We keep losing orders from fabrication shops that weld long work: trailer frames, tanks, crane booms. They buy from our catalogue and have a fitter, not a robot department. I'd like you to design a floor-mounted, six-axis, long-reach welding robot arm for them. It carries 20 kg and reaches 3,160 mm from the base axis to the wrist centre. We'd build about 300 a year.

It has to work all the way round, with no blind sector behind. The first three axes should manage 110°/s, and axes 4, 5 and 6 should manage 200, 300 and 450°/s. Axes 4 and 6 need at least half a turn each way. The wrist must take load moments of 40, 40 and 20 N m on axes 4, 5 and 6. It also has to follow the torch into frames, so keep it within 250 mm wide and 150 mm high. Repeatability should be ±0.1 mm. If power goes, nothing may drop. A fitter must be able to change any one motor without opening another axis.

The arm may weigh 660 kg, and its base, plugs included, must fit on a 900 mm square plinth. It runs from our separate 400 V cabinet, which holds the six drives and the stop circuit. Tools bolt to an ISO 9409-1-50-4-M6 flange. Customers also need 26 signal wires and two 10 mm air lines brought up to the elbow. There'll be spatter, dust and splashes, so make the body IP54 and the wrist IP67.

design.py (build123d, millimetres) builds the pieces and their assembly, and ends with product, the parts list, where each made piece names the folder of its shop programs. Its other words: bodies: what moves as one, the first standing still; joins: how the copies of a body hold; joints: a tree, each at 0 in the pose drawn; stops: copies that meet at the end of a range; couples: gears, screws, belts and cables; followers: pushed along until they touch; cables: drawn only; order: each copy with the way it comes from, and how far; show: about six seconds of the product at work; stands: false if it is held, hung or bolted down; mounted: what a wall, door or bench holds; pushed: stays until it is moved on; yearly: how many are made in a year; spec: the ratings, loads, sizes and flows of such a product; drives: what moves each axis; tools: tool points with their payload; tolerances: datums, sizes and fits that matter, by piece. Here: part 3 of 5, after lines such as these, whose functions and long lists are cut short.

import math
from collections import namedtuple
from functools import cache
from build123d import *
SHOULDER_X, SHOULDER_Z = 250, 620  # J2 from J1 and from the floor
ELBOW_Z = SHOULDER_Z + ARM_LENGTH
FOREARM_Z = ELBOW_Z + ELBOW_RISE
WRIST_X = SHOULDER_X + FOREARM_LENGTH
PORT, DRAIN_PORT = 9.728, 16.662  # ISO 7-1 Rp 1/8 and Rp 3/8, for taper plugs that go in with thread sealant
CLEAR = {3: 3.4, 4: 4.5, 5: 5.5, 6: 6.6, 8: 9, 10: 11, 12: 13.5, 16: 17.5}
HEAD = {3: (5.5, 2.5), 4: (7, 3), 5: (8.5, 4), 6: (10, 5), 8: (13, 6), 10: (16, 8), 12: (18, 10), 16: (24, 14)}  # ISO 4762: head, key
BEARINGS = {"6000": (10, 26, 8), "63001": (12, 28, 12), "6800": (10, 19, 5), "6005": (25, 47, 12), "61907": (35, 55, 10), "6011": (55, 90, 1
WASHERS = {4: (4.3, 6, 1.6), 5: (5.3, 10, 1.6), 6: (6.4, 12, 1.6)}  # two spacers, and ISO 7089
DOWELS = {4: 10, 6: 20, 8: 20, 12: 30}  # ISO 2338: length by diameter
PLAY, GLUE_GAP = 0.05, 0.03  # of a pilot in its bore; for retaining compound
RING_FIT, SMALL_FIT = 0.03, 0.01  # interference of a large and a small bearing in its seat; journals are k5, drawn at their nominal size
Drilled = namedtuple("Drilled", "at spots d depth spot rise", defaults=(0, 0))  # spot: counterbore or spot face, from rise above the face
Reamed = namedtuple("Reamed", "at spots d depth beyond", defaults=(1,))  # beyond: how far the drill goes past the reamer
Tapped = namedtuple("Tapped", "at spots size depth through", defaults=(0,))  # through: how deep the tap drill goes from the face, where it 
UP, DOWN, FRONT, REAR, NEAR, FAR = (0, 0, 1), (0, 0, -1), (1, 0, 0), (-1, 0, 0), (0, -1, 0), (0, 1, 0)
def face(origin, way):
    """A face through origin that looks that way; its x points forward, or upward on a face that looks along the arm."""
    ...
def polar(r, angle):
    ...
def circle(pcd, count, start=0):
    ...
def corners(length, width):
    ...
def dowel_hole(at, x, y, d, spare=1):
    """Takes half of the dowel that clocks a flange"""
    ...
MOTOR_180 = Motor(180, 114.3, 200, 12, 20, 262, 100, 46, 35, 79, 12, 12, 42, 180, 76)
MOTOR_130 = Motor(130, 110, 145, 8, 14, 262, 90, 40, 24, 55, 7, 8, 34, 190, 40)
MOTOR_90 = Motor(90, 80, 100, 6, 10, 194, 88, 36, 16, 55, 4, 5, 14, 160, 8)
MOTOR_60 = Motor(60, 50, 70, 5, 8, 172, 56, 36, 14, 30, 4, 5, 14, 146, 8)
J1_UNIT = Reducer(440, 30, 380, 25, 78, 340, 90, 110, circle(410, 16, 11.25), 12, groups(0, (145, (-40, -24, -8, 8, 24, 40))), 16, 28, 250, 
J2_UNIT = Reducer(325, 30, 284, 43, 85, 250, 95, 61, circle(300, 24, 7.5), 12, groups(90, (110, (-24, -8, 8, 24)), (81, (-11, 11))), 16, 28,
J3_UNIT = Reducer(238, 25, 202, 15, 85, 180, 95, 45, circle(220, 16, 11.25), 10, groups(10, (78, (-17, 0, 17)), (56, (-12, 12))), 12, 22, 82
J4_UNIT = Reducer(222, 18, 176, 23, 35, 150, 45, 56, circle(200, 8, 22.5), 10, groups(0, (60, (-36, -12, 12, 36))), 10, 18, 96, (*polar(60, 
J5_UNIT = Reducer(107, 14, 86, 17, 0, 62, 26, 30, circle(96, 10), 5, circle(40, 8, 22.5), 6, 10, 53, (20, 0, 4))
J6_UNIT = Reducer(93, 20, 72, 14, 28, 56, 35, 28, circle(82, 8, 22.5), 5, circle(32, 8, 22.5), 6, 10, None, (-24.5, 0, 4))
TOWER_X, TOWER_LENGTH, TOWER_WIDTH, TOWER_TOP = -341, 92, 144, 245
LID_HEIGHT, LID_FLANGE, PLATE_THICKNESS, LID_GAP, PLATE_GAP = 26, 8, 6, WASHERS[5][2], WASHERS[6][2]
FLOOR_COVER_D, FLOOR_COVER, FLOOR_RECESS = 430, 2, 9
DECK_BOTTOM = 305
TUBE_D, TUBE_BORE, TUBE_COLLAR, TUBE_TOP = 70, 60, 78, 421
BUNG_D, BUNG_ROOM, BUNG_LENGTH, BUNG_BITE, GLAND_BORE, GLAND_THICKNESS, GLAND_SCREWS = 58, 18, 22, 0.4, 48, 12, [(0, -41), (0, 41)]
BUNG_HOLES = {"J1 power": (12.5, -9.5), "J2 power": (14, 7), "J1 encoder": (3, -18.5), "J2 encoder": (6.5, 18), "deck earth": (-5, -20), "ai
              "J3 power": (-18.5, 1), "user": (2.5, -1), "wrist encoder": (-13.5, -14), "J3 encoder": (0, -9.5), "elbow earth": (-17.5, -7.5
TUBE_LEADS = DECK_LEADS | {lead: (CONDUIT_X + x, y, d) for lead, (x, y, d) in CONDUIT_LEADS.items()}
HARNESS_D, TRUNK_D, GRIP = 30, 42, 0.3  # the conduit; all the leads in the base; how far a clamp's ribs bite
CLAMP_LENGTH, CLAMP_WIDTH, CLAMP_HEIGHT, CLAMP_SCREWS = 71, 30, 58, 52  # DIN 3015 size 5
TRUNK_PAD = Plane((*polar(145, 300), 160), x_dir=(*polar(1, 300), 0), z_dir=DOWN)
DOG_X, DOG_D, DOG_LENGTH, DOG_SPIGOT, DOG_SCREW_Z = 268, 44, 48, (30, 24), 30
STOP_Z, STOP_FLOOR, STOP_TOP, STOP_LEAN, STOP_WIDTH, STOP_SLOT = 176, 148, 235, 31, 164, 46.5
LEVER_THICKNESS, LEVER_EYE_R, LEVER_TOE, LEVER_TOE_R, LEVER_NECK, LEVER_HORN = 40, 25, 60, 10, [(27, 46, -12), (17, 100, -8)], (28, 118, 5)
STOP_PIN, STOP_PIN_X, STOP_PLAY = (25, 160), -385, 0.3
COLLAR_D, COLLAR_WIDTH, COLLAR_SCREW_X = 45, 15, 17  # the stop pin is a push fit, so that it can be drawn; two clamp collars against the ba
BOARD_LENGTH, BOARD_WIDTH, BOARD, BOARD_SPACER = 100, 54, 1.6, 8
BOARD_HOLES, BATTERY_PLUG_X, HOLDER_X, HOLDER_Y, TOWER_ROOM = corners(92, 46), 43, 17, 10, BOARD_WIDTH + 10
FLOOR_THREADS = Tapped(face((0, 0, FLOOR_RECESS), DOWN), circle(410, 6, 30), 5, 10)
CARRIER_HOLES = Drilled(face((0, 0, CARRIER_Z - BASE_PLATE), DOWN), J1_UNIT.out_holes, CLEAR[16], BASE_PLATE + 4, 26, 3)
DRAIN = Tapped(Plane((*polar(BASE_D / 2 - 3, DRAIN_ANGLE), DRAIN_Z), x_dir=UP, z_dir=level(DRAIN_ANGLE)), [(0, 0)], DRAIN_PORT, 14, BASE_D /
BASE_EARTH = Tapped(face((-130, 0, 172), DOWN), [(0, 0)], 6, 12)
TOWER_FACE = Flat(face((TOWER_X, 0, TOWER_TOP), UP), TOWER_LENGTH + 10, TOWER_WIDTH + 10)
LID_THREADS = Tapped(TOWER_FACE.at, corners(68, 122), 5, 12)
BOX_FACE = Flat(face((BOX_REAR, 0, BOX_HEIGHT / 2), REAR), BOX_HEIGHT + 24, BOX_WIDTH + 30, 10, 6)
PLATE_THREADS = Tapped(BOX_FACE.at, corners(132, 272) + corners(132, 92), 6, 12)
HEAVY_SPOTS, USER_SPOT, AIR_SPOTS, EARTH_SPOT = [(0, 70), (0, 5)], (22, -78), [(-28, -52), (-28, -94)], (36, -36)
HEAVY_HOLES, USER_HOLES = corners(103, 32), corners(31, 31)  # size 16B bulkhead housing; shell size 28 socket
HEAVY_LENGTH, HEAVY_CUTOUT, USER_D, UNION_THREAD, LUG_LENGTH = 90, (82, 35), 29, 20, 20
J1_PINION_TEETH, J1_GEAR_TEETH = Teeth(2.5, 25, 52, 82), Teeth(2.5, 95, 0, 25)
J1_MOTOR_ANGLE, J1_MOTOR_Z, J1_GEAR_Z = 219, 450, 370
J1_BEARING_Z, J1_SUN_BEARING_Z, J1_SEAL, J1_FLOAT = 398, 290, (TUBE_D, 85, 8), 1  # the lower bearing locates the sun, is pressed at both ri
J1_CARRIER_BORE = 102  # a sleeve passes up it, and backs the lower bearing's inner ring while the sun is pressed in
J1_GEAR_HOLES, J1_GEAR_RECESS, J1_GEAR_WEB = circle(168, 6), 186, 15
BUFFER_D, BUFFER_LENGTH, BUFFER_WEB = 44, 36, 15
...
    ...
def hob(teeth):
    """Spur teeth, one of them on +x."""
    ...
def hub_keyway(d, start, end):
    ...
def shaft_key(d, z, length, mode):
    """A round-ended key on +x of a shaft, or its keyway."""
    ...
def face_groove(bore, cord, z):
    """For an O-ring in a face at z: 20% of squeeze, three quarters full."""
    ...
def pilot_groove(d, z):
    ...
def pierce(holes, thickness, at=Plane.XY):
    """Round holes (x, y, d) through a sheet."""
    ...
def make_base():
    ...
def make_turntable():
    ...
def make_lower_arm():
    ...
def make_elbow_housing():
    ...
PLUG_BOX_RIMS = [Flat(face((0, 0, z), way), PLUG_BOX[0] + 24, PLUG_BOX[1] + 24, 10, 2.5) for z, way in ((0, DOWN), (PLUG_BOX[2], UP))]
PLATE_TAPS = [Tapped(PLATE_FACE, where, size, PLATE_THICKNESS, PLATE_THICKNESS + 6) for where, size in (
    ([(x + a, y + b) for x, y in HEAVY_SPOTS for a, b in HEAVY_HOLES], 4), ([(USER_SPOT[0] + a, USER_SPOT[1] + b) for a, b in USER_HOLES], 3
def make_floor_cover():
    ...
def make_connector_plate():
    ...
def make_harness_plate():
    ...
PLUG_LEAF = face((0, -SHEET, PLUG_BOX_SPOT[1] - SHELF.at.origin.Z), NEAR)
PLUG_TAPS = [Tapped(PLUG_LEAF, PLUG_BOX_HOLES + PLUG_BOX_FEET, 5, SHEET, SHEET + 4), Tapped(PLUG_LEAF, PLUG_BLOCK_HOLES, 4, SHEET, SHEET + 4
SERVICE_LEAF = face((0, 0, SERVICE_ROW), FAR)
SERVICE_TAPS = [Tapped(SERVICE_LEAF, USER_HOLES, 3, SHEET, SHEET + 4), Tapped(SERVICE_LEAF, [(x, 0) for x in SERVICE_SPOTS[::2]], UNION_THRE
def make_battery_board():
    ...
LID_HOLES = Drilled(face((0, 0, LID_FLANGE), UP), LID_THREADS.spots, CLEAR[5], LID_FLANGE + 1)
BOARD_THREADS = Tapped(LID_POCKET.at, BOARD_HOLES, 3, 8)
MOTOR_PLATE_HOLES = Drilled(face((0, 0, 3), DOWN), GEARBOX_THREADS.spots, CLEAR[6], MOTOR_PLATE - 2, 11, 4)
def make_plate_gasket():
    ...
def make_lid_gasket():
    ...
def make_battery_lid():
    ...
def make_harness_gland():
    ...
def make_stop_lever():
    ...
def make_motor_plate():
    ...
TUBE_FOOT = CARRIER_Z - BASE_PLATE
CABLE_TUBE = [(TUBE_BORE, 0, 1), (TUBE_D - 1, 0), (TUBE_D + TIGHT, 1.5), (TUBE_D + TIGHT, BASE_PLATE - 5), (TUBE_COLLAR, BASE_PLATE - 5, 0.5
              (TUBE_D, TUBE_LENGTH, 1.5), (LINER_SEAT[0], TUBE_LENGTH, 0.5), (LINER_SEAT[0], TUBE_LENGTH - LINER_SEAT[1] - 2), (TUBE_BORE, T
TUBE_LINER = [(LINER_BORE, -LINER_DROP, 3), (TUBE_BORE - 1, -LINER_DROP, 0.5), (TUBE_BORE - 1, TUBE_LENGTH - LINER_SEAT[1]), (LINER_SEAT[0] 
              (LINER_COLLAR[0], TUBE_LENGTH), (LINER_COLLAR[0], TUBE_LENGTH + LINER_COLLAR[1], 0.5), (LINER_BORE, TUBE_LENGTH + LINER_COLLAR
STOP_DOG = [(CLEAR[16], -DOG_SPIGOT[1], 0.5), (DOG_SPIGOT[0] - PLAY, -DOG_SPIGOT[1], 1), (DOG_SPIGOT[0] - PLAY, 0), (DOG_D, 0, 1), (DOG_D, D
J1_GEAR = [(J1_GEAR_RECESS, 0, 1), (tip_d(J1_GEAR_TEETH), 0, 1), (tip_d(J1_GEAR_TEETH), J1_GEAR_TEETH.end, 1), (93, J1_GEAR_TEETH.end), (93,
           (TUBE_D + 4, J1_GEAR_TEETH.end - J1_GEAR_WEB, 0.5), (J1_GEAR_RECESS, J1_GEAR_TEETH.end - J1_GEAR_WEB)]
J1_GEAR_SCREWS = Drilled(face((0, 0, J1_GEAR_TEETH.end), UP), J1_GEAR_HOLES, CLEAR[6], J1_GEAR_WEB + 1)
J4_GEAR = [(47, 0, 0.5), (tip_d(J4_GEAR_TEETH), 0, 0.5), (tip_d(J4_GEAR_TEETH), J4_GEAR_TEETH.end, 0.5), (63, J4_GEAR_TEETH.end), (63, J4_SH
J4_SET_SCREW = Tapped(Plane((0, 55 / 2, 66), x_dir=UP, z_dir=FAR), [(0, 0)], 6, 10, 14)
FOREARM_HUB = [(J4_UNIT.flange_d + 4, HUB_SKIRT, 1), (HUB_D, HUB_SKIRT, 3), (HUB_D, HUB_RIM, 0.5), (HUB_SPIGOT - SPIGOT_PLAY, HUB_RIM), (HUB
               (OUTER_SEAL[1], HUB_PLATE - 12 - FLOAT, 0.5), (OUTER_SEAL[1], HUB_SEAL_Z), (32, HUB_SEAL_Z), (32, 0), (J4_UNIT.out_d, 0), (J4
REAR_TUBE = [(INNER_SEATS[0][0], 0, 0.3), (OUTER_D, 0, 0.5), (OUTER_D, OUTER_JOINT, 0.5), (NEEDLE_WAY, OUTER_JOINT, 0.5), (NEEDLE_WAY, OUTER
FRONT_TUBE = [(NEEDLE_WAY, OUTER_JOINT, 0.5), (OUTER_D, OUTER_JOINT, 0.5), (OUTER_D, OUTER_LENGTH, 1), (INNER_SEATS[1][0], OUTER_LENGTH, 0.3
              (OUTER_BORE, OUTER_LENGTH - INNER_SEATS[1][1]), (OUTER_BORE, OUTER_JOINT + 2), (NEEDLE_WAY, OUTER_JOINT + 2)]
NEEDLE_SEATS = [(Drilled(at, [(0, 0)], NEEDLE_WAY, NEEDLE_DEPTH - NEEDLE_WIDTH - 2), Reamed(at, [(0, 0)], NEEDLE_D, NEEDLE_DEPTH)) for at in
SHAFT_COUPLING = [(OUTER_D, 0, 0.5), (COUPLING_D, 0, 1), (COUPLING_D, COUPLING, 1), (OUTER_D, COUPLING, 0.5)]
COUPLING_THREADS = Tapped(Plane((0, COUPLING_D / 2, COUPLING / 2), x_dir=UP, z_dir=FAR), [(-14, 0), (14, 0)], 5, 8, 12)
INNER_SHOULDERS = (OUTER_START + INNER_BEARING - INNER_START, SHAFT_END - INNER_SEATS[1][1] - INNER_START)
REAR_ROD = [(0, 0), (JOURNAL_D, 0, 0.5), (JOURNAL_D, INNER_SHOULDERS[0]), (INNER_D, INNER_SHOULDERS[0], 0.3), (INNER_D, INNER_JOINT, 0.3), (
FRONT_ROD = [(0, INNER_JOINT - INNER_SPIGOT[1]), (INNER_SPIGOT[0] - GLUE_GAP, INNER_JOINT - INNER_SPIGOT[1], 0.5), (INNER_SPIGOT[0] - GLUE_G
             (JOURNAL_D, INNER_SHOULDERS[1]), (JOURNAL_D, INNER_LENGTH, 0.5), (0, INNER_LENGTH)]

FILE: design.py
ROD_SOCKET = Reamed(face((0, 0, INNER_JOINT), UP), [(0, 0)], INNER_SPIGOT[0], INNER_SPIGOT[1] + 2)
PIN_HOLE = Drilled(face((INNER_D / 2, 0, PIN_Z), FRONT), [(0, 0)], PIN[0], INNER_D + 1)
CROSS_BEARINGS = (SMALL_MITRE.end, CARTRIDGE_END - 8)
CROSS_ENDS = (SMALL_MITRE.start + 0.5, CARTRIDGE_END + PULLEY_LENGTH - 0.5)
CROSS_SHAFT = [(0, CROSS_ENDS[0]), (JOURNAL_D, CROSS_ENDS[0], 0.5), (JOURNAL_D, CROSS_BEARINGS[0] + 8), (CROSS_SEAL[0], CROSS_BEARINGS[0] + 8, 1), (CROSS_SEAL[0], CROSS_BEARINGS[1], 0.3), (JOURNAL_D, CROSS_BEARINGS[1]), (JOURNAL_D, CROSS_ENDS[1], 0.5), (0, CROSS_ENDS[1])]
CROSS_SEAT, CROSS_SEAL_Z = 26 - SMALL_FIT, CROSS_BEARINGS[0] + 8 + CROSS_SEAL[2] + 1
CARTRIDGE = [(CROSS_SEAT, SMALL_MITRE.end, 0.5), (CARTRIDGE_D, SMALL_MITRE.end, 1), (CARTRIDGE_D, NEAR_CHEEK), (CARTRIDGE_FLANGE_D, NEAR_CHEEK, 0.3), (CARTRIDGE_FLANGE_D, CARTRIDGE_END, 0.5), (CROSS_SEAT, CARTRIDGE_END, 0.5),
             (CROSS_SEAT, CROSS_BEARINGS[1]), (20, CROSS_BEARINGS[1]), (20, CROSS_SEAL_Z), (CROSS_SEAL[1], CROSS_SEAL_Z), (CROSS_SEAL[1], CROSS_BEARINGS[0] + 8, 0.3), (CROSS_SEAT, CROSS_BEARINGS[0] + 8)]
CARTRIDGE_SCREWS = Drilled(face((0, 0, CARTRIDGE_END), UP), CARTRIDGE_HOLES, CLEAR[4], 5)
IDLER_ECCENTRIC = [(0, 0), (IDLER_BASE, 0, 0.3), (IDLER_BASE, IDLER_FOOT, 0.3), (12, IDLER_FOOT), (12, IDLER_TOP, 0.3), (0, IDLER_TOP)]
ECCENTRIC_HOLES = [Drilled(face((0, 0, IDLER_TOP), UP), [(ECCENTRICITY, 0)], CLEAR[4], IDLER_TOP + 1), Drilled(face((0, IDLER_BASE / 2, IDLER_FOOT / 2), FAR), [(0, 0)], 3, 4.5)]  # for its screw, and for a tommy bar
PULLEY_RIM, PULLEY_BLANK = 3.5, PULLEY_D + 0.2
PULLEY = [(JOURNAL_D, 0, 0.3), (14, 0), (14, 2), (PULLEY_FLANGE_D, 2, 0.3), (PULLEY_FLANGE_D, PULLEY_RIM, 0.3), (PULLEY_BLANK, PULLEY_RIM), (PULLEY_BLANK, PULLEY_LENGTH, 0.3), (JOURNAL_D, PULLEY_LENGTH, 0.3)]
PULLEY_OUTLINE = [(*polar(at, k * 360 / PULLEY_TEETH + aside), r) for k in range(PULLEY_TEETH)
                  for at, aside, r in ((PULLEY_D / 2 - TIP_R, -TIP_ANGLE, TIP_R), (PULLEY_D / 2 - GROOVE_DEPTH + GROOVE_R, 0, -GROOVE_R), (PULLEY_D / 2 - TIP_R, TIP_ANGLE, TIP_R))]
FLANGE_ADAPTER = [(J6_UNIT.out_d, -5, 0.5), (TOOL_D, -5, 1), (TOOL_D, ADAPTER, 0.3), (ADAPTER_PILOT[0] - PLAY, ADAPTER), (ADAPTER_PILOT[0] - PLAY, ADAPTER + ADAPTER_PILOT[1], 0.5), (TOOL_RELIEF[0], ADAPTER + ADAPTER_PILOT[1]),
                  (TOOL_RELIEF[0], ADAPTER), (0, ADAPTER), (0, 0), (J6_UNIT.out_d, 0)]
TOOL_FLANGE = [(ADAPTER_PILOT[0], ADAPTER, 0.3), (TOOL_D, ADAPTER, 0.3), (TOOL_D, TOOL_THICKNESS - 6, 1), (TOOL_SPIGOT, TOOL_THICKNESS - 6), (TOOL_SPIGOT, TOOL_THICKNESS, 0.5), (TOOL_RECESS, TOOL_THICKNESS, 0.5),
               (TOOL_RECESS, TOOL_THICKNESS - 6), (0, TOOL_THICKNESS - 6), (0, ADAPTER + TOOL_RELIEF[1]), (TOOL_RELIEF[0], ADAPTER + TOOL_RELIEF[1]), (TOOL_RELIEF[0], TOOL_PIN_SLOT.at.origin.Z), (ADAPTER_PILOT[0], TOOL_PIN_SLOT.at.origin.Z)]


def pinion_profile(motor, teeth, hub_d):
    return [(motor.shaft_d, motor.shoulder, 0.5), (hub_d, motor.shoulder, 0.5), (hub_d, teeth.start), (tip_d(teeth), teeth.start, 0.5), (tip_d(teeth), teeth.end, 0.5), (motor.shaft_d, teeth.end, 0.5)]


def wheel_profile(bore, teeth, hub_d, length):
    return [(bore, 0, 0.3), (tip_d(teeth), 0, 0.5), (tip_d(teeth), teeth.end, 0.5), (hub_d, teeth.end), (hub_d, length), (bore, length, 0.3)]


def end_plate_profile(motor, d, thickness, step):
    """A washer that bears its screw's full preload across a pinion's bore, and steps into it."""
    hole, spigot = CLEAR[motor.end_screw], motor.shaft_d - 0.2
    return [(hole, -step), (spigot, -step, 0.3), (spigot, 0), (d, 0, 0.3), (d, thickness, 0.5), (hole, thickness)]


J1_END_PLATE, END_PLATE, END_WASHER = 10, 4, 2
J1_PINION_WASHER, PINION_WASHER = end_plate_profile(MOTOR_180, 48, J1_END_PLATE, 2), end_plate_profile(MOTOR_60, 20, END_PLATE, 3)
J1_PINION = pinion_profile(MOTOR_180, J1_PINION_TEETH, 54)
J4_PINION = pinion_profile(MOTOR_90, J4_PINION_TEETH, 28)
J5_PINION = pinion_profile(MOTOR_60, J5_PINION_TEETH, 26)
J6_PINION = pinion_profile(MOTOR_60, J6_PINION_TEETH, 26)
J5_GEAR = wheel_profile(OUTER_D, J5_GEAR_TEETH, 34, J4_GEAR_X - J5_GEAR_X)
J6_GEAR = wheel_profile(JOURNAL_D, J6_GEAR_TEETH, 15, OUTER_START - J6_GEAR_X)


INNER_THREADS, CROSS_THREADS = [[Tapped(face((0, 0, z), way), [(0, 0)], 4, 12) for z, way in zip(ends, (DOWN, UP))] for ends in ((0, INNER_LENGTH), CROSS_ENDS)]


def turned(profile, *features):
    with BuildPart() as piece:
        turn(profile)
        machine(*features)
    return piece.part


def keyed_gear(profile, teeth, bore, *features):
    with BuildPart() as gear:
        turn(profile)
        hob(teeth)
        hub_keyway(bore, min(p[1] for p in profile), max(p[1] for p in profile))
        machine(*features)
    return gear.part


def make_cable_tube():
    return turned(CABLE_TUBE)


def make_tube_liner():
    return turned(TUBE_LINER)


def make_stop_dog():
    return turned(STOP_DOG)


def make_j1_pinion_washer():
    return turned(J1_PINION_WASHER)


def make_pinion_washer():
    return turned(PINION_WASHER)


def make_forearm_hub():
    return turned(FOREARM_HUB, HUB_HOLES, HUB_THREADS, HUB_SLOT, HUB_DOWEL, HUB_WELL, HUB_DRAIN, HUB_ZERO)


def make_cartridge():
    with BuildPart() as cartridge:
        turn(CARTRIDGE)
        pilot_groove(CARTRIDGE_D, CARTRIDGE_RING_Z)
        machine(CARTRIDGE_SCREWS)
    return cartridge.part


def make_idler_eccentric():
    return turned(IDLER_ECCENTRIC, *ECCENTRIC_HOLES)


def make_tool_flange():
    return turned(TOOL_FLANGE, TOOL_THREADS, TOOL_DOWEL, TOOL_HOLES, TOOL_PIN_SLOT)


def make_flange_adapter():
    return turned(FLANGE_ADAPTER, ADAPTER_HOLES, ADAPTER_THREADS, ADAPTER_DOWEL, TOOL_ZERO)


def make_j1_gear():
    with BuildPart() as gear:
        turn(J1_GEAR)
        hob(J1_GEAR_TEETH)
        machine(J1_GEAR_SCREWS)
    return gear.part


def make_j1_pinion():
    return keyed_gear(J1_PINION, J1_PINION_TEETH, MOTOR_180.shaft_d)


def make_j4_pinion():
    return keyed_gear(J4_PINION, J4_PINION_TEETH, MOTOR_90.shaft_d)


def make_j5_pinion():
    return keyed_gear(J5_PINION, J5_PINION_TEETH, MOTOR_60.shaft_d)


def make_j6_pinion():
    return keyed_gear(J6_PINION, J6_PINION_TEETH, MOTOR_60.shaft_d)


def make_j4_gear():
    return keyed_gear(J4_GEAR, J4_GEAR_TEETH, J4_SUN_D, J4_SET_SCREW)


def make_j5_gear():
    return keyed_gear(J5_GEAR, J5_GEAR_TEETH, OUTER_D)


def make_j6_gear():
    return keyed_gear(J6_GEAR, J6_GEAR_TEETH, JOURNAL_D)


def drive_tube(profile, half):
    """The rear (0) or front (1) length of the outer shaft."""
    here = lambda places: [z for z in places if (z > OUTER_JOINT) == half]
    with BuildPart() as tube:
        turn(profile)
        machine(*NEEDLE_SEATS[2 * half], *NEEDLE_SEATS[2 * half + 1])
        for z in here(OUTER_SEATS):
            turn(ring(OUTER_D - GLUE_GAP, OUTER_D + 1, z, z + OUTER_BEARING), mode=Mode.SUBTRACT)
        for z in here(CIRCLIP_SPOTS):
            turn(ring(CIRCLIP_GROOVE[0], OUTER_D + 1, z + CIRCLIP - CIRCLIP_GROOVE[1], z + CIRCLIP), mode=Mode.SUBTRACT)
        for z in here([OUTER_LENGTH - SNAP_DEPTH]):
            turn(ring(0, SNAP_GROOVE[0], z, z + SNAP_GROOVE[1]), mode=Mode.SUBTRACT)
        for z in here(OUTER_KEYS):
            shaft_key(OUTER_D, z, OUTER_KEY, Mode.SUBTRACT)
    return tube.part


def make_rear_outer_shaft():
    return drive_tube(REAR_TUBE, 0)


def make_front_outer_shaft():
    return drive_tube(FRONT_TUBE, 1)


def make_shaft_coupling():
    with BuildPart() as sleeve:
        turn(SHAFT_COUPLING)
        hub_keyway(OUTER_D, 0, COUPLING)
        machine(COUPLING_THREADS)
    return sleeve.part


def keyed_shaft(profile, keys, *features):
    with BuildPart() as shaft:
        turn(profile)
        machine(*features)
        for z in keys:
            shaft_key(JOURNAL_D, z, SMALL_KEY, Mode.SUBTRACT)
    return shaft.part


def make_rear_inner_shaft():
    return keyed_shaft(REAR_ROD, INNER_KEYS[:1], INNER_THREADS[0], ROD_SOCKET, PIN_HOLE)


def make_front_inner_shaft():
    return keyed_shaft(FRONT_ROD, INNER_KEYS[1:], INNER_THREADS[1], PIN_HOLE)


def make_cross_shaft():
    return keyed_shaft(CROSS_SHAFT, CROSS_KEYS, *CROSS_THREADS)


def make_pulley():
    with BuildPart() as pulley:
        turn(PULLEY)
        with BuildSketch(Plane.XY.offset(PULLEY_RIM)):
            Circle(PULLEY_FLANGE_D / 2 + 1)
            add(hull(PULLEY_OUTLINE), mode=Mode.SUBTRACT)
        extrude(amount=PULLEY_LENGTH, mode=Mode.SUBTRACT)
        hub_keyway(JOURNAL_D, 0, PULLEY_LENGTH)
    return pulley.part


# ---------------------------------------------------------------- Bought: motors, with the flange on z = 0 and the shaft toward +z
def motor_rooms(m):
    """(diameter, from, to) of stator, brake and encoder."""
    return [(0.8 * m.side, -0.6 * m.length, -m.flange - 10), (0.7 * m.side, -0.94 * m.length, -0.68 * m.length), (m.cap_d - 10, 6 - m.length - m.cap, -m.length - 4)]


def motor_ring(m):
    return round(m.pilot) + 3


def motor_plugs(m):
    """Where the power lead and the encoder lead leave their plugs, and which way."""
    if m.side > 100:
        return [((m.side / 2 + m.plug_out, m.plug_d, -m.plug_at), FAR), ((m.cap_d / 2 + 26, 22, -m.length - m.cap / 2), FAR)]
    return [((m.side / 2 + m.plug_out, 9, 14 - m.plug_at), UP), ((m.side / 2 + m.plug_out, -9, 12 - m.length - m.cap / 2), UP)]


def motor_housing(m):
    bolt = m.pcd / 2 / math.sqrt(2)
    with BuildPart() as housing:
        prism(oblong(m.side, m.side, m.side / 2 - bolt), Plane.XY.offset(-m.length), m.length)
        for x, y in corners(2 * bolt + 40, 2 * bolt + 40):
            relief = HEAD[m.screw][0] / 2 + 2
            prism(oblong(40 + 2 * relief, 40 + 2 * relief, relief, x, y), Plane.XY.offset(-m.length), m.length - m.flange, Mode.SUBTRACT)
        turn([(0, 0), (m.pilot - PLAY, 0), (m.pilot - PLAY, 3, 0.5), (0, 3)])
        turn([(0, -m.length), (m.cap_d, -m.length), (m.cap_d, -m.length - m.cap, 4), (0, -m.length - m.cap)])
        for (spot, way), d, root in zip(motor_plugs(m), (m.plug_d, 20 if m.side > 100 else 12), (m.side / 2 - 2, m.cap_d / 2 - 4)):
            if way == FAR:
                turn([(0, root), (d + 8, root), (d + 8, root + 10), (d, root + 10), (d, spot[0] + d / 2, d / 5), (0, spot[0] + d / 2)], face((0, 0, spot[2]), FRONT))
                turn(ring(0, 0.8 * d, -spot[1], 0, 1), face(spot, way))
            else:
                prism(oblong(spot[0] + 6 - root + 4, d, 2, (spot[0] + 6 + root - 4) / 2, spot[1]), Plane.XY.offset(spot[2] - 22), 22)
        for d, start, end in motor_rooms(m):
            turn(ring(0, d, start, end), mode=Mode.SUBTRACT)
        turn(ring(0, m.shaft_d + 5.1, -m.length - 5, 4), mode=Mode.SUBTRACT)
        face_groove(motor_ring(m), 2, 0)
        pierce([(x, y, CLEAR[m.screw]) for x, y in circle(m.pcd, 4, 45)], m.flange, Plane.XY.offset(-m.flange))
    return housing.part


def motor_insert(m, k):
    d, start, end = motor_rooms(m)[k]
    return turned(ring(m.side / 2 + 1 if k == 0 else m.shaft_d + 6, d, start, end))


def rotor_thread(m):
    return Tapped(face((0, 0, m.shaft), UP), [(0, 0)], m.end_screw, 2 * m.end_screw + 4)


def motor_rotor(m):
    (_, start, end), journal = motor_rooms(m)[0], m.shaft_d + 5
    with BuildPart() as rotor:
        turn([(0, 8 - m.length - m.cap), (journal, 8 - m.length - m.cap), (journal, start + 0.2), (m.side / 2, start + 0.2), (m.side / 2, end - 0.2), (journal, end - 0.2), (journal, m.shoulder), (m.shaft_d, m.shoulder), (m.shaft_d, m.shaft, 0.5), (0, m.shaft)])
        shaft_key(m.shaft_d, (m.shoulder + m.shaft) / 2, m.shaft - m.shoulder - 6, Mode.ADD)
        machine(rotor_thread(m))
    return rotor.part


# ---------------------------------------------------------------- Bought: reducers, with their own main bearings and seals; teeth and cranks aren't drawn
RING_Z, CORD = -8, 3  # the O-ring on each pilot


def output_threads(u):
    return Tapped(face((0, 0, u.out), UP), u.out_holes, u.out_screw, u.out_depth)


def output_dowel(u):
    return dowel_hole(face((0, 0, u.out), UP), *u.pin, 1 if u in (J5_UNIT, J6_UNIT) else 0)


def cycloidal_case(u):
    pilot, groove, neck = u.pilot - PLAY, u.pilot - 1.6 * CORD, min(u.pilot, 2 * math.hypot(*u.case_holes[0]) - HEAD[u.case_screw][0] - 2)
    with BuildPart() as case:
        turn([(u.out_d + 0.1, -u.back), (pilot, -u.back, 1), (pilot, RING_Z - 2), (groove, RING_Z - 2), (groove, RING_Z + 2), (pilot, RING_Z + 2), (pilot, 0), (u.flange_d, 0, 1), (u.flange_d, u.flange, 1), (neck, u.flange),
              (neck, u.body, 1), (u.out_d + 0.1, u.body), (u.out_d + 0.1, u.flange + 0.1), (u.out_d + 12.1, u.flange + 0.1), (u.out_d + 12.1, -0.1), (u.out_d + 0.1, -0.1)])
        pierce([(x, y, CLEAR[u.case_screw]) for x, y in u.case_holes], u.flange)
    return case.part


def cycloidal_carrier(u):
    shelf, step, bore = DECK_BOTTOM - J1_SUN_BEARING_Z, J4_PILOT_X - GEARBOX_FRONT - 1, [(u.bore, u.out)]
    if u is J1_UNIT:
        bore = [(J1_CARRIER_BORE, u.out), (J1_CARRIER_BORE, shelf), (u.bore - RING_FIT, shelf), (u.bore - RING_FIT, shelf - 13), (u.bore, shelf - 14)]
    if u is J4_UNIT:
        bore = [(BEARINGS["61907"][1], u.out), (BEARINGS["61907"][1], step), (u.bore, step - 1)]
    with BuildPart() as carrier:
        turn([(u.bore, -u.back), (u.out_d, -u.back), (u.out_d, 0), (u.out_d + 12, 0), (u.out_d + 12, u.flange), (u.out_d - PLAY, u.flange), (u.out_d - PLAY, u.out, 1), *bore])
        face_groove(u.out_ring, CORD, u.out)
        pierce(u.cranks, u.back + u.out, Plane.XY.offset(-u.back))
        machine(output_threads(u), output_dowel(u))
    return carrier.part


J1_SUN_TOP = J1_GEAR_Z + J1_GEAR_TEETH.end - J1_GEAR_WEB
J1_SUN_THREADS = Tapped(face((0, 0, J1_SUN_TOP), UP), J1_GEAR_HOLES, 6, 12, 13)


def j1_sun():
    low, body = J1_SUN_BEARING_Z, J1_UNIT.bore - 3
    return turned([(TUBE_D + 4, low), (85, low, 1), (85, low + 13), (93, low + 13), (93, low + 16), (body, low + 16), (body, J1_SUN_TOP - 12), (J1_GEAR_RECESS, J1_SUN_TOP - 12), (J1_GEAR_RECESS, J1_SUN_TOP, 0.5), (TUBE_D + 4, J1_SUN_TOP)], J1_SUN_THREADS)


def j4_sun():
    shoulder, nose, (journal, _, width) = J4_GEAR_X + J4_GEAR_LENGTH - GEARBOX_FRONT, J4_PILOT_X - GEARBOX_FRONT, BEARINGS["61907"]
    with BuildPart() as sun:
        turn([(OUTER_D + 3, shoulder - 48), (J4_SUN_D, shoulder - 48, 0.5), (J4_SUN_D, shoulder), (J4_UNIT.bore - 1, shoulder), (J4_UNIT.bore - 1, nose - 3), (journal + 6, nose - 3), (journal + 6, nose), (journal, nose),
              (journal, nose + width, 0.5), (OUTER_D + 3, nose + width)])
        shaft_key(J4_SUN_D, shoulder - 24, 40, Mode.ADD)
    return sun.part


def input_gear(u, m, reach):
    """The reducer's input gear, on the motor's shaft."""
    with BuildPart() as gear:
        turn([(m.shaft_d, m.shoulder, 0.5), (u.bore - 3, m.shoulder, 1), (u.bore - 3, reach, 1), (HEAD[m.end_screw][0] + 4, reach), (HEAD[m.end_screw][0] + 4, m.shaft + 10), (CLEAR[m.end_screw], m.shaft + 10), (CLEAR[m.end_screw], m.shaft + 2), (m.shaft_d, m.shaft + 2)])
        hub_keyway(m.shaft_d, m.shoulder, m.shaft + 2)
    return gear.part


def pilot_middle(u):
    return u.back / 2 if u is J5_UNIT else -u.back / 2


def strain_wave_case(u):
    back, boss = (-10, -22) if u is J5_UNIT else (-8, -30)
    outside = [(40, boss, 1), (40, -u.flange), (u.flange_d, -u.flange, 0.5), (u.flange_d, 0), (u.pilot - PLAY, 0), (u.pilot - PLAY, u.back, 0.5)] if u is J5_UNIT else [
        (u.bore, boss, 1), (u.bore, -u.back), (u.pilot - PLAY, -u.back, 0.5), (u.pilot - PLAY, 0), (u.flange_d, 0), (u.flange_d, u.flange, 0.5), (u.pilot - 2, u.flange), (u.pilot - 2, u.body, 0.5)]
    race = u.out - 18
    with BuildPart() as case:
        turn([(14.1, boss), *outside, (u.out_d + 0.1, outside[-1][1]), (u.out_d + 0.1, race + 6.1), (u.out_d + 8.1, race + 6.1), (u.out_d + 8.1, race - 0.1), (u.out_d + 0.1, race - 0.1), (u.out_d + 0.1, back), (14.1, back)])
        pilot_groove(u.pilot, pilot_middle(u))
        pierce([(x, y, CLEAR[u.case_screw]) for x, y in u.case_holes], u.flange, Plane.XY.offset(-u.flange if u is J5_UNIT else 0))
    return case.part


def flexspline(u):
    race, floor = u.out - 18, u.out - 16
    with BuildPart() as cup:
        turn([(u.out_d - 8, floor - 14), (u.out_d, floor - 14), (u.out_d, race), (u.out_d + 8, race), (u.out_d + 8, race + 6), (u.out_d - PLAY, race + 6), (u.out_d - PLAY, u.out, 0.5), (0, u.out), (0, floor), (u.out_d - 8, floor)])
        if u.out_ring:
            face_groove(u.out_ring, 2, u.out)
        machine(output_threads(u), output_dowel(u))
    return cup.part


def generator_end(u):
    """Shoulder, key and end of the input shaft."""
    if u is J5_UNIT:
        return [J5_OUT_Y + u.out - FAR_SHIFT - z for z in (CARTRIDGE_END, CROSS_KEYS[1], CROSS_ENDS[1])]
    return [J6_SEAT_Z + z for z in (SMALL_MITRE.end, CROSS_KEYS[0], CROSS_ENDS[0])]


def generator_thread(u):
    return Tapped(face((0, 0, generator_end(u)[2]), DOWN), [(0, 0)], 4, 12)


def wave_generator(u):
    (shoulder, key, end), cam = generator_end(u), u.out - 28
    with BuildPart() as generator:
        turn([(0, end), (JOURNAL_D, end, 0.5), (JOURNAL_D, shoulder), (14, shoulder), (14, cam), (u.out_d - 8.1, cam), (u.out_d - 8.1, cam + 10), (0, cam + 10)])
        shaft_key(JOURNAL_D, key, SMALL_KEY, Mode.SUBTRACT)
        machine(generator_thread(u))
    return generator.part


# ---------------------------------------------------------------- Bought: gears, bearings, seals, connectors and fasteners
MITRE_SET_SCREW = Tapped(Plane((0, 20, 44), x_dir=UP, z_dir=FAR), [(0, 0)], 5, 9, 10)


def mitre_gear(teeth, bore, hub_d, nose_d, floor=None):
    """A straight mitre gear, with its apex at the origin."""
    m, pitch = teeth.module, teeth.module * teeth.count / 2
    cone = lambda height, share=1: (share * (pitch + height * math.sqrt(0.5)), share * (pitch - height * math.sqrt(0.5)))
    toe = teeth.start / cone(-1.25 * m)[1] * 0.99
    rim = [(2 * r, z) for r, z in (cone(-1.4 * m, toe), cone(m, toe), cone(m), cone(-2.2 * m))]
    section = tooth_gap(m, teeth.count * math.sqrt(2), 0.12)
    back_cone = Plane((0, 0, 2 * pitch), x_dir=(1, 0, -1), z_dir=(1, 0, 1)) * section
    gap = Solid.make_loft([scale(back_cone, share, about=(0, 0, 0), mode=Mode.PRIVATE).faces()[0].outer_wire() for share in (toe - 0.08, 1.04)], ruled=True)
    mouth = [(bore + 6, floor), (bore + 6, rim[0][1])] if floor else []
    with BuildPart() as gear:
        turn([(bore, floor or teeth.start), *mouth, *([] if floor else [(rim[0][0] - 1, teeth.start)]), *rim, (hub_d, rim[-1][1] + 1), (hub_d, teeth.end - 2), (nose_d, teeth.end - 2), (nose_d, teeth.end - SHIM), (bore, teeth.end - SHIM)])
        with PolarLocations(0, teeth.count, 180 / teeth.count):
            add(gap, mode=Mode.SUBTRACT)
        hub_keyway(bore, teeth.start - 1, teeth.end)
        if bore == OUTER_D:
            machine(MITRE_SET_SCREW)
    return gear.part


def belt():
    wheels = [(0, 0, PULLEY_D / 2 + 2), (*IDLER, -BEARINGS["63001"][1] / 2), (CROSS_X, 0, PULLEY_D / 2 + 2)]
    with BuildPart() as band:
        with BuildSketch():
            add(hull(wheels))
            add(hull(wheels, 2), mode=Mode.SUBTRACT)
        extrude(amount=BELT_WIDTH)
    return band.part

@cache
def bearing(size):
    """Inner ring with its raceway, and outer ring with the room of the balls that run in it."""
    bore, d, width = BEARINGS[size]
    race, inner, land = bore + 0.22 * (d - bore), bore + 0.32 * (d - bore), d - 0.32 * (d - bore)
    raceway = [(inner, 0.3 * width), (race, 0.4 * width), (race, 0.6 * width), (inner, 0.7 * width)]
    balls = [(across + 0.1, z) for across, z in ((inner, 0.3), *raceway, (inner, width - 0.3))]
    return turned([(bore, 0), (inner, 0), *raceway, (inner, width), (bore, width)]), turned([(land, 0.3), (land, 0), (d, 0), (d, width), (land, width), (land, width - 0.3), *balls[::-1]])


def shaft_seal(bore, d, width):
    return turned([(bore + 3, 0), (d, 0, 0.5), (d, width), (d - 3, width), (d - 3, 2), (bore + 4, 2), (bore + 3, width - 1), (bore + 1, width - 1), (bore, width - 2.5), (bore, width - 3)])


def o_ring(bore, cord):
    with BuildPart() as seal:
        Torus((bore + cord) / 2, cord / 2)
    return seal.part


def plate_o_ring():
    path = hull(PLATE_GROOVE).outer_wire()
    with BuildPart() as seal:
        with BuildSketch(Plane(path @ 0, z_dir=path % 0)):
            Circle(1)
        sweep(path=path)
    return seal.part


def washer(size):
    bore, d, thickness = WASHERS[size]
    return turned(ring(bore, d, 0, thickness))


def grommet(k):
    d = LEAD_HOLES[k][2]
    with BuildPart() as rubber:
        turn([(0, -SHEET - 2), (d + 4, -SHEET - 2, 1.5), (d + 4, -SHEET), (d, -SHEET), (d, 0), (d + 4, 0), (d + 4, 2, 1), (0, 2)])
        pierce(LEADS[k], SHEET + 4, Plane.XY.offset(-SHEET - 2))
    return rubber.part


def harness_bung():
    with BuildPart() as bung:
        turn(ring(0, BUNG_D + BUNG_BITE, 0, BUNG_LENGTH, 1))
        pierce([(*BUNG_HOLES[lead], d - BUNG_BITE) for lead, (_, _, d) in TUBE_LEADS.items()], BUNG_LENGTH)
    return bung.part


def socket(across, z, depth):
    with BuildSketch(Plane.XY.offset(z), mode=Mode.PRIVATE) as hexagon:
        RegularPolygon(across / 2, 6, major_radius=False)
    extrude(hexagon.sketch, -depth, mode=Mode.SUBTRACT)


@cache
def screw(size, length):
    head, key = HEAD[size]
    with BuildPart() as cap:
        turn([(0, -length), (size, -length, min(0.6, 0.12 * size)), (size, 0), (head, 0), (head, size, size / 10), (0, size)])
        socket(key, size, 0.55 * size)
    return cap.part


def set_screw(size, length):
    with BuildPart() as grub:
        turn([(0, -length), (size, -length, 0.6), (size, 0), (0, 0)])
        socket(size / 2, 0, size / 2)
    return grub.part


def dowel(d, length):
    return turned([(0, 0), (d, 0, d / 10), (d, length, d / 10), (0, length)])


def taper_plug(size, length, across):
    """DIN 906: its thread narrows by 1 in 16, and wedges in the port."""
    with BuildPart() as plug:
        turn([(0, -length), (size - length / 32, -length, 0.5), (size, -length / 2), (size, 0), (0, 0)])
        socket(across, 0, length / 2)
    return plug.part


PULLER_THREAD = Tapped(face((0, 0, 0), DOWN), [(0, 0)], 16, 24)


def stop_pin():
    d, length = STOP_PIN
    return turned([(0, 0), (d, 0, 1), (d, length, 2.5), (0, length)], PULLER_THREAD)


def pin_collar():
    """A slit collar, centred on its origin, with its clamp screw's head toward +y."""
    at = face((COLLAR_SCREW_X, 7, 0), FAR)
    with BuildPart() as collar:
        add(Pos(0, 0, -COLLAR_WIDTH / 2) * split_ring(STOP_PIN[0], COLLAR_D, COLLAR_WIDTH, 1.6, 0.5))
        turn(ring(0, 10.4, 0, COLLAR_D / 2), at, Mode.SUBTRACT)
        add(at.location * screw(6, 16))
    return collar.part


def split_ring(bore, d, length, gap, edge=0):
    """A circlip, a snap ring or a spring pin."""
    with BuildPart() as piece:
        turn(ring(bore, d, 0, length, edge))
        Box(d, gap, length, align=(Align.MIN, Align.CENTER, Align.MIN), mode=Mode.SUBTRACT)
    return piece.part


def grease_plug():
    with BuildPart() as plug:
        turn([(0, -10), (10, -10, 0.6), (10, 0), (17, 0), (17, 4, 0.5), (0, 4)])
        socket(5, 4, 5)
    return plug.part


def relief_valve():
    return turned([(0, -12), (10, -12, 0.6), (10, 0), (30, 0, 1), (30, 30, 2), (24, 30), (24, 40, 3), (0, 40)])


def key(d, length):
    with BuildPart() as piece:
        shaft_key(d, 0, length, Mode.ADD)
    return piece.part


def buffer():
    return turned([(CLEAR[8], 0), (BUFFER_D, 0), (BUFFER_D, BUFFER_LENGTH, 3), (15, BUFFER_LENGTH), (15, BUFFER_WEB), (CLEAR[8], BUFFER_WEB)])


CLAMP_HOLES = Drilled(face((0, 0, CLAMP_HEIGHT - 9), UP), [(-CLAMP_SCREWS / 2, 0), (CLAMP_SCREWS / 2, 0)], CLEAR[6], CLAMP_HEIGHT, 12, 10)


def conduit_clamp(d):
    with BuildPart() as clamp:
        prism(oblong(CLAMP_LENGTH, CLAMP_WIDTH, 9), Plane.XY, CLAMP_HEIGHT)
        turn([(0, -16), (d + 3, -16), (d - GRIP, -9), (d - GRIP, 9), (d + 3, 16), (0, 16)], face((0, 0, CLAMP_HEIGHT / 2), NEAR), Mode.SUBTRACT)
        machine(CLAMP_HOLES)
    return clamp.part


def heavy_connector():
    """Bulkhead housing, insert, hood and both levers."""
    with BuildPart() as plug:
        prism(oblong(115, 43, 4), Plane.XY, 4)
        prism(oblong(HEAVY_CUTOUT[0] - 2, HEAVY_CUTOUT[1] - 2, 3), Plane.XY.offset(-22), 22)
        add(drawn(oblong(93, 43, 5), Plane.XY.offset(4), HEAVY_LENGTH - 4, 8, 1))
        for side in (1, -1):
            prism([(side * 44, 28, 6), (side * 58, HEAVY_LENGTH - 14, 6)], face((0, 9, 0), NEAR), 18)
        pierce([(x, y, CLEAR[4]) for x, y in HEAVY_HOLES], 4)
    return plug.part


def user_socket():
    with BuildPart() as plug:
        prism(oblong(40, 40, 4), Plane.XY, 4)
        turn([(0, -16), (USER_D - 0.5, -16), (USER_D - 0.5, 4), (32, 4), (32, 18, 1), (26, 18), (26, 8), (0, 8)])
        pierce([(x, y, CLEAR[3]) for x, y in USER_HOLES], 4)
    return plug.part


def union(bore, inside):
    """A push-in union or a cable gland, screwed into a wall."""
    with BuildPart() as fitting:
        with BuildSketch():
            RegularPolygon(12, 6, major_radius=False)
        extrude(amount=6)
        turn([(0, -inside), (UNION_THREAD, -inside, 0.8), (UNION_THREAD, 18, 2), (0, 18)])
        turn(ring(0, bore, -inside, 18), mode=Mode.SUBTRACT)
    return fitting.part


def earth_lug():
    with BuildPart() as lug:
        prism([(0, 0, 5.5), (-12, 0, 3)], Plane.XY, 1)
        turn(ring(0, 6, 11, LUG_LENGTH), face((0, 0, 3), REAR))
        pierce([(0, 0, 6.4)], 1)
    return lug.part


def earth_nut():
    with BuildPart() as nut:
        with BuildSketch():
            RegularPolygon(5, 6, major_radius=False)
            Circle(3, mode=Mode.SUBTRACT)
        extrude(amount=5.2)
    return nut.part


def plug_block():
    with BuildPart() as block:
        prism(oblong(62, 18, 3), Plane.XY, 4)
        prism(oblong(42, 18, 2), Plane.XY, 26)
        pierce([(x, 0, CLEAR[4]) for x, _ in PLUG_BLOCK_HOLES], 4)
    return block.part


# ---------------------------------------------------------------- Where things stand
def along(x):
    """On the J4 axis, x ahead of J3: z forward, x up."""
    return face((SHOULDER_X + x, 0, FOREARM_Z), FRONT).location


def meshing(angle, gear, pinion):
    """How far a pinion that stands at angle from its gear is turned."""
    return angle + 180 + 180 / pinion.count + angle * gear.count / pinion.count


ELBOW, WRIST = Pos(SHOULDER_X, 0, ELBOW_Z), Pos(WRIST_X, 0, FOREARM_Z)
ARM = Plane((SHOULDER_X, ARM_Y, SHOULDER_Z), x_dir=UP, z_dir=NEAR).location
AT_J1, AT_J2, AT_J3, AT_J4 = DECK_SEAT.at.location, J2_SEAT.at.location, ELBOW * J3_SEAT.at.location, ELBOW * J4_SEAT.at.location
AT_J5, AT_J6 = WRIST * face(J5_THREADS.at.origin, NEAR).location, WRIST * J6_THREADS.at.location
MAIN_MOTORS = [Plane(J1_MOTOR_SEAT.at.origin, x_dir=REAR, z_dir=DOWN).location, Plane(J2_MOTOR_SEAT.at.origin, x_dir=REAR, z_dir=NEAR).location]
MAIN_ROTORS = [Pos(J1_MOTOR_SEAT.at.origin) * Rot(0, 0, meshing(J1_MOTOR_ANGLE, J1_GEAR_TEETH, J1_PINION_TEETH)) * Rot(180, 0, 0), MAIN_MOTORS[1]]
J3_MOTOR = ELBOW * face(J3_MOTOR_SEAT.at.origin, NEAR).location
AT_PLATE = along(GEARBOX_REAR - MOTOR_PLATE)
WRIST_MOTORS = [AT_PLATE * Pos(*spot) * Rot(0, 0, plugs) for spot, plugs in zip(WRIST_MOTOR_SPOTS, (90, 90, 270))]
WRIST_ROTORS = [AT_PLATE * Pos(*spot) * Rot(0, 0, meshing(angle, gear, pinion)) for spot, (_, angle, pinion, gear) in zip(WRIST_MOTOR_SPOTS, WRIST_DRIVES)]
AT_HUB, AT_FOREARM, AT_TUBE, AT_OUTER, AT_INNER = (along(x) for x in (HUB_X, HUB_X + HUB_RIM, WRIST_TUBE_X, OUTER_START, INNER_START))
AT_COUPLING = AT_OUTER * Pos(0, 0, OUTER_JOINT - COUPLING / 2)
APEX = WRIST * face((CROSS_X, 0, 0), REAR).location
CARTRIDGES = [WRIST * face(spot, way).location for spot, way in (((CROSS_X, FAR_SHIFT, 0), FAR), ((CROSS_X, 0, 0), NEAR), ((0, 0, 0), NEAR))]
CROSS_SHAFTS = [at * Rot(0, 0, 180 / teeth.count) for at, teeth in zip(CARTRIDGES, (BIG_MITRE, SMALL_MITRE, SMALL_MITRE))]
PULLEYS = [at * Pos(0, 0, CARTRIDGE_END) for at in (*CROSS_SHAFTS, WRIST * face((0, FAR_SHIFT, 0), FAR).location)]
SMALL_MITRES = [APEX, *CROSS_SHAFTS[1:], WRIST * face((0, 0, 0), DOWN).location]
MITRE_ENDS = [at * Pos(0, 0, SMALL_MITRE.start) * Rot(180, 0, 0) for at in (*SMALL_MITRES, CROSS_SHAFTS[0])] + [along(J6_GEAR_X) * Rot(180, 0, 0)]
CHEEKS = [WRIST * face((0, FAR_CHEEK, 0), FAR).location, WRIST * face((0, -NEAR_CHEEK, 0), NEAR).location]
IDLERS = [at * Pos(*IDLER, IDLER_FOOT) for at in CHEEKS]
IDLER_ENDS = [at * Pos(*IDLER_SCREW, IDLER_TOP) for at in CHEEKS]
AT_TOOL = AT_J6 * Pos(0, 0, J6_UNIT.out)
AT_CONNECTORS = BOX_FACE.at.location * Pos(0, 0, PLATE_GAP + PLATE_THICKNESS)
AT_EARTH = AT_CONNECTORS * Pos(*EARTH_SPOT, -PLATE_THICKNESS) * Rot(180, 0, 0)
AT_LID = TOWER_FACE.at.location * Pos(0, 0, LID_GAP)
AT_BOARD = AT_LID * BOARD_THREADS.at.location * Pos(0, 0, BOARD_SPACER)
AT_PLUG_BRACKET = ELBOW * Pos(PLUG_BOX_SPOT[0], PLUG_BRACKET_Y, SHELF.at.origin.Z)
AT_LEAF = AT_PLUG_BRACKET * PLUG_LEAF.location
AT_PLUG_BOX = AT_LEAF * Pos(0, 0, BOX_GAP)
AT_BOX_RIM = AT_PLUG_BOX * PLUG_BOX_RIMS[1].at.location
EARTH_POINTS = [spots(DECK_EARTH)[0] * Rot(0, 0, -90), ELBOW * spots(CROWN_EARTH)[0] * Rot(0, 0, -90), spots(BASE_EARTH)[0], ARM * spots(ARM_EARTH)[0],
                AT_PLUG_BRACKET * spots(PLUG_TAPS[2])[0] * Rot(0, 0, 90), AT_PLUG_BOX * spots(BOX_EARTH)[0]]
AT_SERVICE = ELBOW * CROWN[2].location * Pos(0, SERVICE_Y, 0)
USER_SOCKETS = [AT_CONNECTORS * Pos(*USER_SPOT), AT_SERVICE * SERVICE_LEAF.location]
UNIONS = [AT_CONNECTORS * Pos(*spot) for spot in AIR_SPOTS] + [AT_SERVICE * at for at in spots(SERVICE_TAPS[1])]
BUFFERS = spots(J2_BUFFER_THREADS) + [ELBOW * at for at in spots(J3_BUFFER_THREADS)]
CLAMPS = ([face((x, HARNESS_PAD[1] - SHEET, HARNESS_Z), NEAR).location * Rot(0, 0, 90) for x in DECK_CLAMPS] + [ARM * flat.at.location * Rot(0, 0, 90) for flat in ARM_CLAMP_FACES] + [ELBOW * at.location for at in CROWN[:2]])
PORTS = [place * spots(port, -1)[0] for place, ports in ((Location(), DECK_PORTS), (ELBOW, GEARBOX_PORTS), (WRIST, WRIST_PORTS + TILT_PORTS)) for port in ports]
SHAFT_BEARINGS, INNER_BEARINGS = [AT_OUTER * Pos(0, 0, z) for z in OUTER_SEATS], [AT_OUTER, AT_INNER * Pos(0, 0, INNER_SHOULDERS[1])]
AT_STOP = Pos(-DOG_X, 0, STOP_Z) * Rot(-STOP_LEAN, 0, 0)
GENERATOR_KEYS = [at * Pos(0, 0, generator_end(unit)[1]) for at, unit in ((AT_J5, J5_UNIT), (AT_J6, J6_UNIT))]

if __name__ == "__main__":
    def screws(size, length, place, holes, lift=0):
        return [place * at * screw(size, length) for at in spots(holes, lift)]

    def copies(piece, places):
        return [at * piece for at in places]

    def lifted(places, z):
        return [at * Pos(0, 0, z) for at in places]

    def output_ring(at, unit, cord=CORD):
        return at * Pos(0, 0, unit.out - 0.3 * cord) * o_ring(unit.out_ring, cord)

    def pilot_ring(at, d, z):
        return at * Pos(0, 0, z) * o_ring(d - 2 * SMALL_GROOVE[0], 2)

    def seated(place, hole):
        return place * spots(hole, -DOWELS[hole.d] / 2)[0] * dowel(hole.d, DOWELS[hole.d])

    def facing_back(at, z, size):
        return at * Pos(0, 0, z) * Rot(180, 0, 0) * shaft_seal(*size)

    WORLD = Location()
    assembly = Compound(children=[
        WORLD * make_base(),  # Base-1
        FLOOR_THREADS.at.location * make_floor_cover(),  # Floor cover-1
        *screws(5, 10, WORLD, FLOOR_THREADS, FLOOR_COVER),  # Floor cover screw
        BOX_FACE.at.location * make_plate_gasket(),  # Plate gasket-1
        *copies(washer(6), spots(PLATE_THREADS)),  # Plate spacer washer
        BOX_FACE.at.location * Pos(0, 0, PLATE_GAP) * make_connector_plate(),  # Connector plate-1
        *screws(6, 16, WORLD, PLATE_THREADS, PLATE_GAP + PLATE_THICKNESS),  # Connector plate screw
        *copies(heavy_connector(), [AT_CONNECTORS * Pos(*spot) for spot in HEAVY_SPOTS]),  # Heavy connector
        *screws(4, 10, AT_CONNECTORS, PLATE_TAPS[0], 4 - PLATE_THICKNESS),  # Heavy connector screw
        *copies(user_socket(), USER_SOCKETS),  # User socket
        *[at * Pos(x, y, 4) * screw(3, 8) for at in USER_SOCKETS for x, y in USER_HOLES],  # User socket screw
        *copies(union(10, 14), UNIONS),  # Air union
        AT_CONNECTORS * Pos(*EARTH_SPOT) * screw(6, 16),  # Earth screw-1
        *copies(turned(ring(6.4, 11, 0, 1)), [AT_EARTH, *EARTH_POINTS]),  # Earth lock washer
        *copies(earth_lug(), lifted([AT_EARTH, *EARTH_POINTS], 1)),  # Earth lug
        *copies(screw(6, 12), lifted(EARTH_POINTS, 2)),  # Bonding screw
        AT_EARTH * Pos(0, 0, 2) * earth_nut(),  # Earth nut-1
        TOWER_FACE.at.location * make_lid_gasket(),  # Lid gasket-1
        *copies(washer(5), spots(LID_THREADS) + [AT_PLUG_BRACKET * at for at in spots(PLUG_TAPS[0])] + [AT_BOX_RIM * Pos(*spot) for spot in PLUG_BOX_HOLES]),  # Spacer washer
        AT_LID * make_battery_lid(),  # Battery lid-1
        *screws(5, 20, AT_LID, LID_HOLES),  # Lid screw
        AT_BOARD * make_battery_board(),  # Battery board-1
        *copies(turned(ring(3.2, 6, 0, BOARD_SPACER)), [AT_LID * at for at in spots(BOARD_THREADS)]),  # Board spacer
        *screws(3, 16, AT_LID, BOARD_THREADS, BOARD_SPACER + BOARD),  # Board screw
        Pos(0, 0, TUBE_FOOT) * make_cable_tube(),  # Cable tube-1
        Pos(0, 0, TUBE_FOOT) * make_tube_liner(),  # Tube liner-1
        TRUNK_PAD.location * conduit_clamp(TRUNK_D),  # Harness clamp-1
        spots(DRAIN, -1)[0] * taper_plug(DRAIN_PORT, 10, 8),  # Drain plug-1
        AT_STOP * Plane((-LEVER_THICKNESS / 2, 0, 0), x_dir=FAR, z_dir=FRONT).location * make_stop_lever(),  # Stop lever-1
        face((STOP_PIN_X, 0, STOP_Z), FRONT).location * stop_pin(),  # Stop pin-1
        *[Plane((TOWER_X + side * (TOWER_ROOM - COLLAR_WIDTH) / 2, 0, STOP_Z), x_dir=FAR, z_dir=FRONT).location * pin_collar() for side in (-1, 1)],  # Pin collar

        AT_J1 * cycloidal_case(J1_UNIT),  # J1 reducer case-1
        AT_J1 * cycloidal_carrier(J1_UNIT),  # J1 reducer carrier-1
        WORLD * j1_sun(),  # J1 reducer sun-1
        AT_J1 * Pos(0, 0, RING_Z) * o_ring(J1_UNIT.pilot - 5, CORD),  # J1 O-ring-1
        output_ring(AT_J1, J1_UNIT),  # J1 output O-ring-1
        *[seated(at, output_dowel(unit)) for at, unit in ((AT_J1, J1_UNIT), (AT_J2, J2_UNIT), (AT_J3, J3_UNIT))],  # Output dowel
        *screws(16, 55, WORLD, CARRIER_HOLES),  # J1 carrier screw
        *screws(12, 50, WORLD, DECK_THREADS, J1_UNIT.flange),  # J1 case screw
        *copies(bearing("61817")[0], [Pos(0, 0, J1_SUN_BEARING_Z), Pos(0, 0, J1_BEARING_Z)]),  # J1 bearing inner ring
        *copies(bearing("61817")[1], [Pos(0, 0, J1_SUN_BEARING_Z), Pos(0, 0, J1_BEARING_Z)]),  # J1 bearing outer ring
        Pos(0, 0, J1_GEAR_Z) * make_j1_gear(),  # J1 gear-1
        *screws(6, 25, WORLD, J1_SUN_THREADS, J1_GEAR_WEB),  # J1 gear screw
        facing_back(WORLD, J1_BEARING_Z + 23 + J1_FLOAT, J1_SEAL),  # J1 seal-1
        WORLD * make_turntable(),  # Turntable-1
        Pos(0, 0, BUNG_Z) * harness_bung(),  # Harness bung-1
        GLAND_FACE.at.location * make_harness_gland(),  # Harness gland-1
        *screws(6, 25, WORLD, GLAND_THREADS, GLAND_THICKNESS),  # Gland screw
        DOG_SEAT.at.location * make_stop_dog(),  # Stop dog-1
        DOG_SEAT.at.location * Pos(0, 0, DOG_SCREW_Z) * screw(16, 80),  # Dog screw-1
        *copies(motor_housing(MOTOR_180), MAIN_MOTORS),  # Main motor housing
        *copies(motor_insert(MOTOR_180, 0), MAIN_MOTORS),  # Main motor stator
        *copies(motor_insert(MOTOR_180, 1), MAIN_MOTORS),  # Main motor brake
        *copies(motor_insert(MOTOR_180, 2), MAIN_MOTORS),  # Main motor encoder
        *copies(motor_rotor(MOTOR_180), MAIN_ROTORS),  # Main motor rotor
        *copies(o_ring(motor_ring(MOTOR_180), 2), lifted(MAIN_MOTORS, -0.6)),  # Main motor O-ring
        *screws(12, 35, WORLD, J1_MOTOR_THREADS, MOTOR_180.flange) + screws(12, 35, WORLD, J2_MOTOR_THREADS, MOTOR_180.flange),  # Main motor screw
        MAIN_ROTORS[0] * make_j1_pinion(),  # J1 pinion-1
        MAIN_ROTORS[0] * Pos(0, 0, J1_PINION_TEETH.end) * make_j1_pinion_washer(),  # J1 pinion washer-1
        *copies(screw(12, 35), [MAIN_ROTORS[0] * Pos(0, 0, J1_PINION_TEETH.end + J1_END_PLATE), MAIN_ROTORS[1] * Pos(0, 0, MOTOR_180.shaft + 10)]),  # Main end screw
        HARNESS_FACE.at.location * make_harness_plate(),  # Harness plate-1
        *screws(8, 16, WORLD, HARNESS_THREADS, SHEET) + screws(8, 16, ELBOW, SHELF_THREADS, SHEET),  # Bracket screw
        *copies(conduit_clamp(HARNESS_D), CLAMPS),  # Conduit clamp
        *[s for at in CLAMPS[:2] for s in screws(6, 55, at, CLAMP_HOLES)],  # Deck clamp screw
        *[s for at in (*CLAMPS[2:], TRUNK_PAD.location) for s in screws(6, 60, at, CLAMP_HOLES)],  # Clamp screw
        *copies(grease_plug(), spots(DECK_PLUG_THREAD) + [ARM * at for at in spots(ARM_PLUG_THREADS)]),  # Grease plug
        *copies(taper_plug(PORT, 8, 5), PORTS),  # Port plug
        *copies(buffer(), BUFFERS),  # Buffer
        *copies(screw(8, 35), lifted(BUFFERS, BUFFER_WEB)),  # Buffer screw

        AT_J2 * cycloidal_case(J2_UNIT),  # J2 reducer case-1
        AT_J2 * cycloidal_carrier(J2_UNIT),  # J2 reducer carrier-1
        MAIN_ROTORS[1] * input_gear(J2_UNIT, MOTOR_180, 185),  # J2 reducer input gear-1
        AT_J2 * Pos(0, 0, RING_Z) * o_ring(J2_UNIT.pilot - 5, CORD),  # J2 O-ring-1
        output_ring(AT_J2, J2_UNIT),  # J2 output O-ring-1
        *screws(12, 50, WORLD, J2_THREADS, J2_UNIT.flange),  # J2 case screw
        ARM * make_lower_arm(),  # Lower arm-1
        *screws(16, 50, ARM, ARM_HOLES[0]),  # J2 carrier screw
        *screws(12, 45, ARM, ARM_HOLES[1]),  # J3 carrier screw

        ELBOW * make_elbow_housing(),  # Elbow housing-1
        AT_J3 * cycloidal_case(J3_UNIT),  # J3 reducer case-1
        AT_J3 * cycloidal_carrier(J3_UNIT),  # J3 reducer carrier-1
        J3_MOTOR * input_gear(J3_UNIT, MOTOR_130, 150),  # J3 reducer input gear-1
        AT_J3 * Pos(0, 0, RING_Z) * o_ring(J3_UNIT.pilot - 5, CORD),  # J3 O-ring-1
        output_ring(AT_J3, J3_UNIT),  # J3 output O-ring-1
        *screws(10, 45, ELBOW, J3_THREADS, J3_UNIT.flange),  # J3 case screw
        J3_MOTOR * motor_housing(MOTOR_130),  # J3 motor housing-1
        J3_MOTOR * motor_insert(MOTOR_130, 0),  # J3 motor stator-1
        J3_MOTOR * motor_insert(MOTOR_130, 1),  # J3 motor brake-1
        J3_MOTOR * motor_insert(MOTOR_130, 2),  # J3 motor encoder-1
        J3_MOTOR * motor_rotor(MOTOR_130),  # J3 motor rotor-1
        J3_MOTOR * Pos(0, 0, -0.6) * o_ring(motor_ring(MOTOR_130), 2),  # J3 motor O-ring-1
        *screws(8, 30, ELBOW, J3_MOTOR_THREADS, MOTOR_130.flange),  # J3 motor screw
        J3_MOTOR * Pos(0, 0, MOTOR_130.shaft + 10) * screw(8, 25),  # J3 end screw-1
        ELBOW * VALVE_SEAT.at.location * relief_valve(),  # Grease valve-1

        AT_PLATE * make_motor_plate(),  # Motor plate-1
        AT_PLATE * Pos(0, 0, MOTOR_PLATE - GROOVE_SECTION[1] + 1) * plate_o_ring(),  # Motor plate O-ring-1
        *screws(6, 25, AT_PLATE, MOTOR_PLATE_HOLES),  # Motor plate screw

        *copies(dowel(6, DOWELS[6]), [ELBOW * at for at in spots(GEARBOX_DOWELS, -10)]),  # Motor plate dowel
        WRIST_MOTORS[0] * motor_housing(MOTOR_90),  # J4 motor housing-1
        WRIST_MOTORS[0] * motor_insert(MOTOR_90, 0),  # J4 motor stator-1
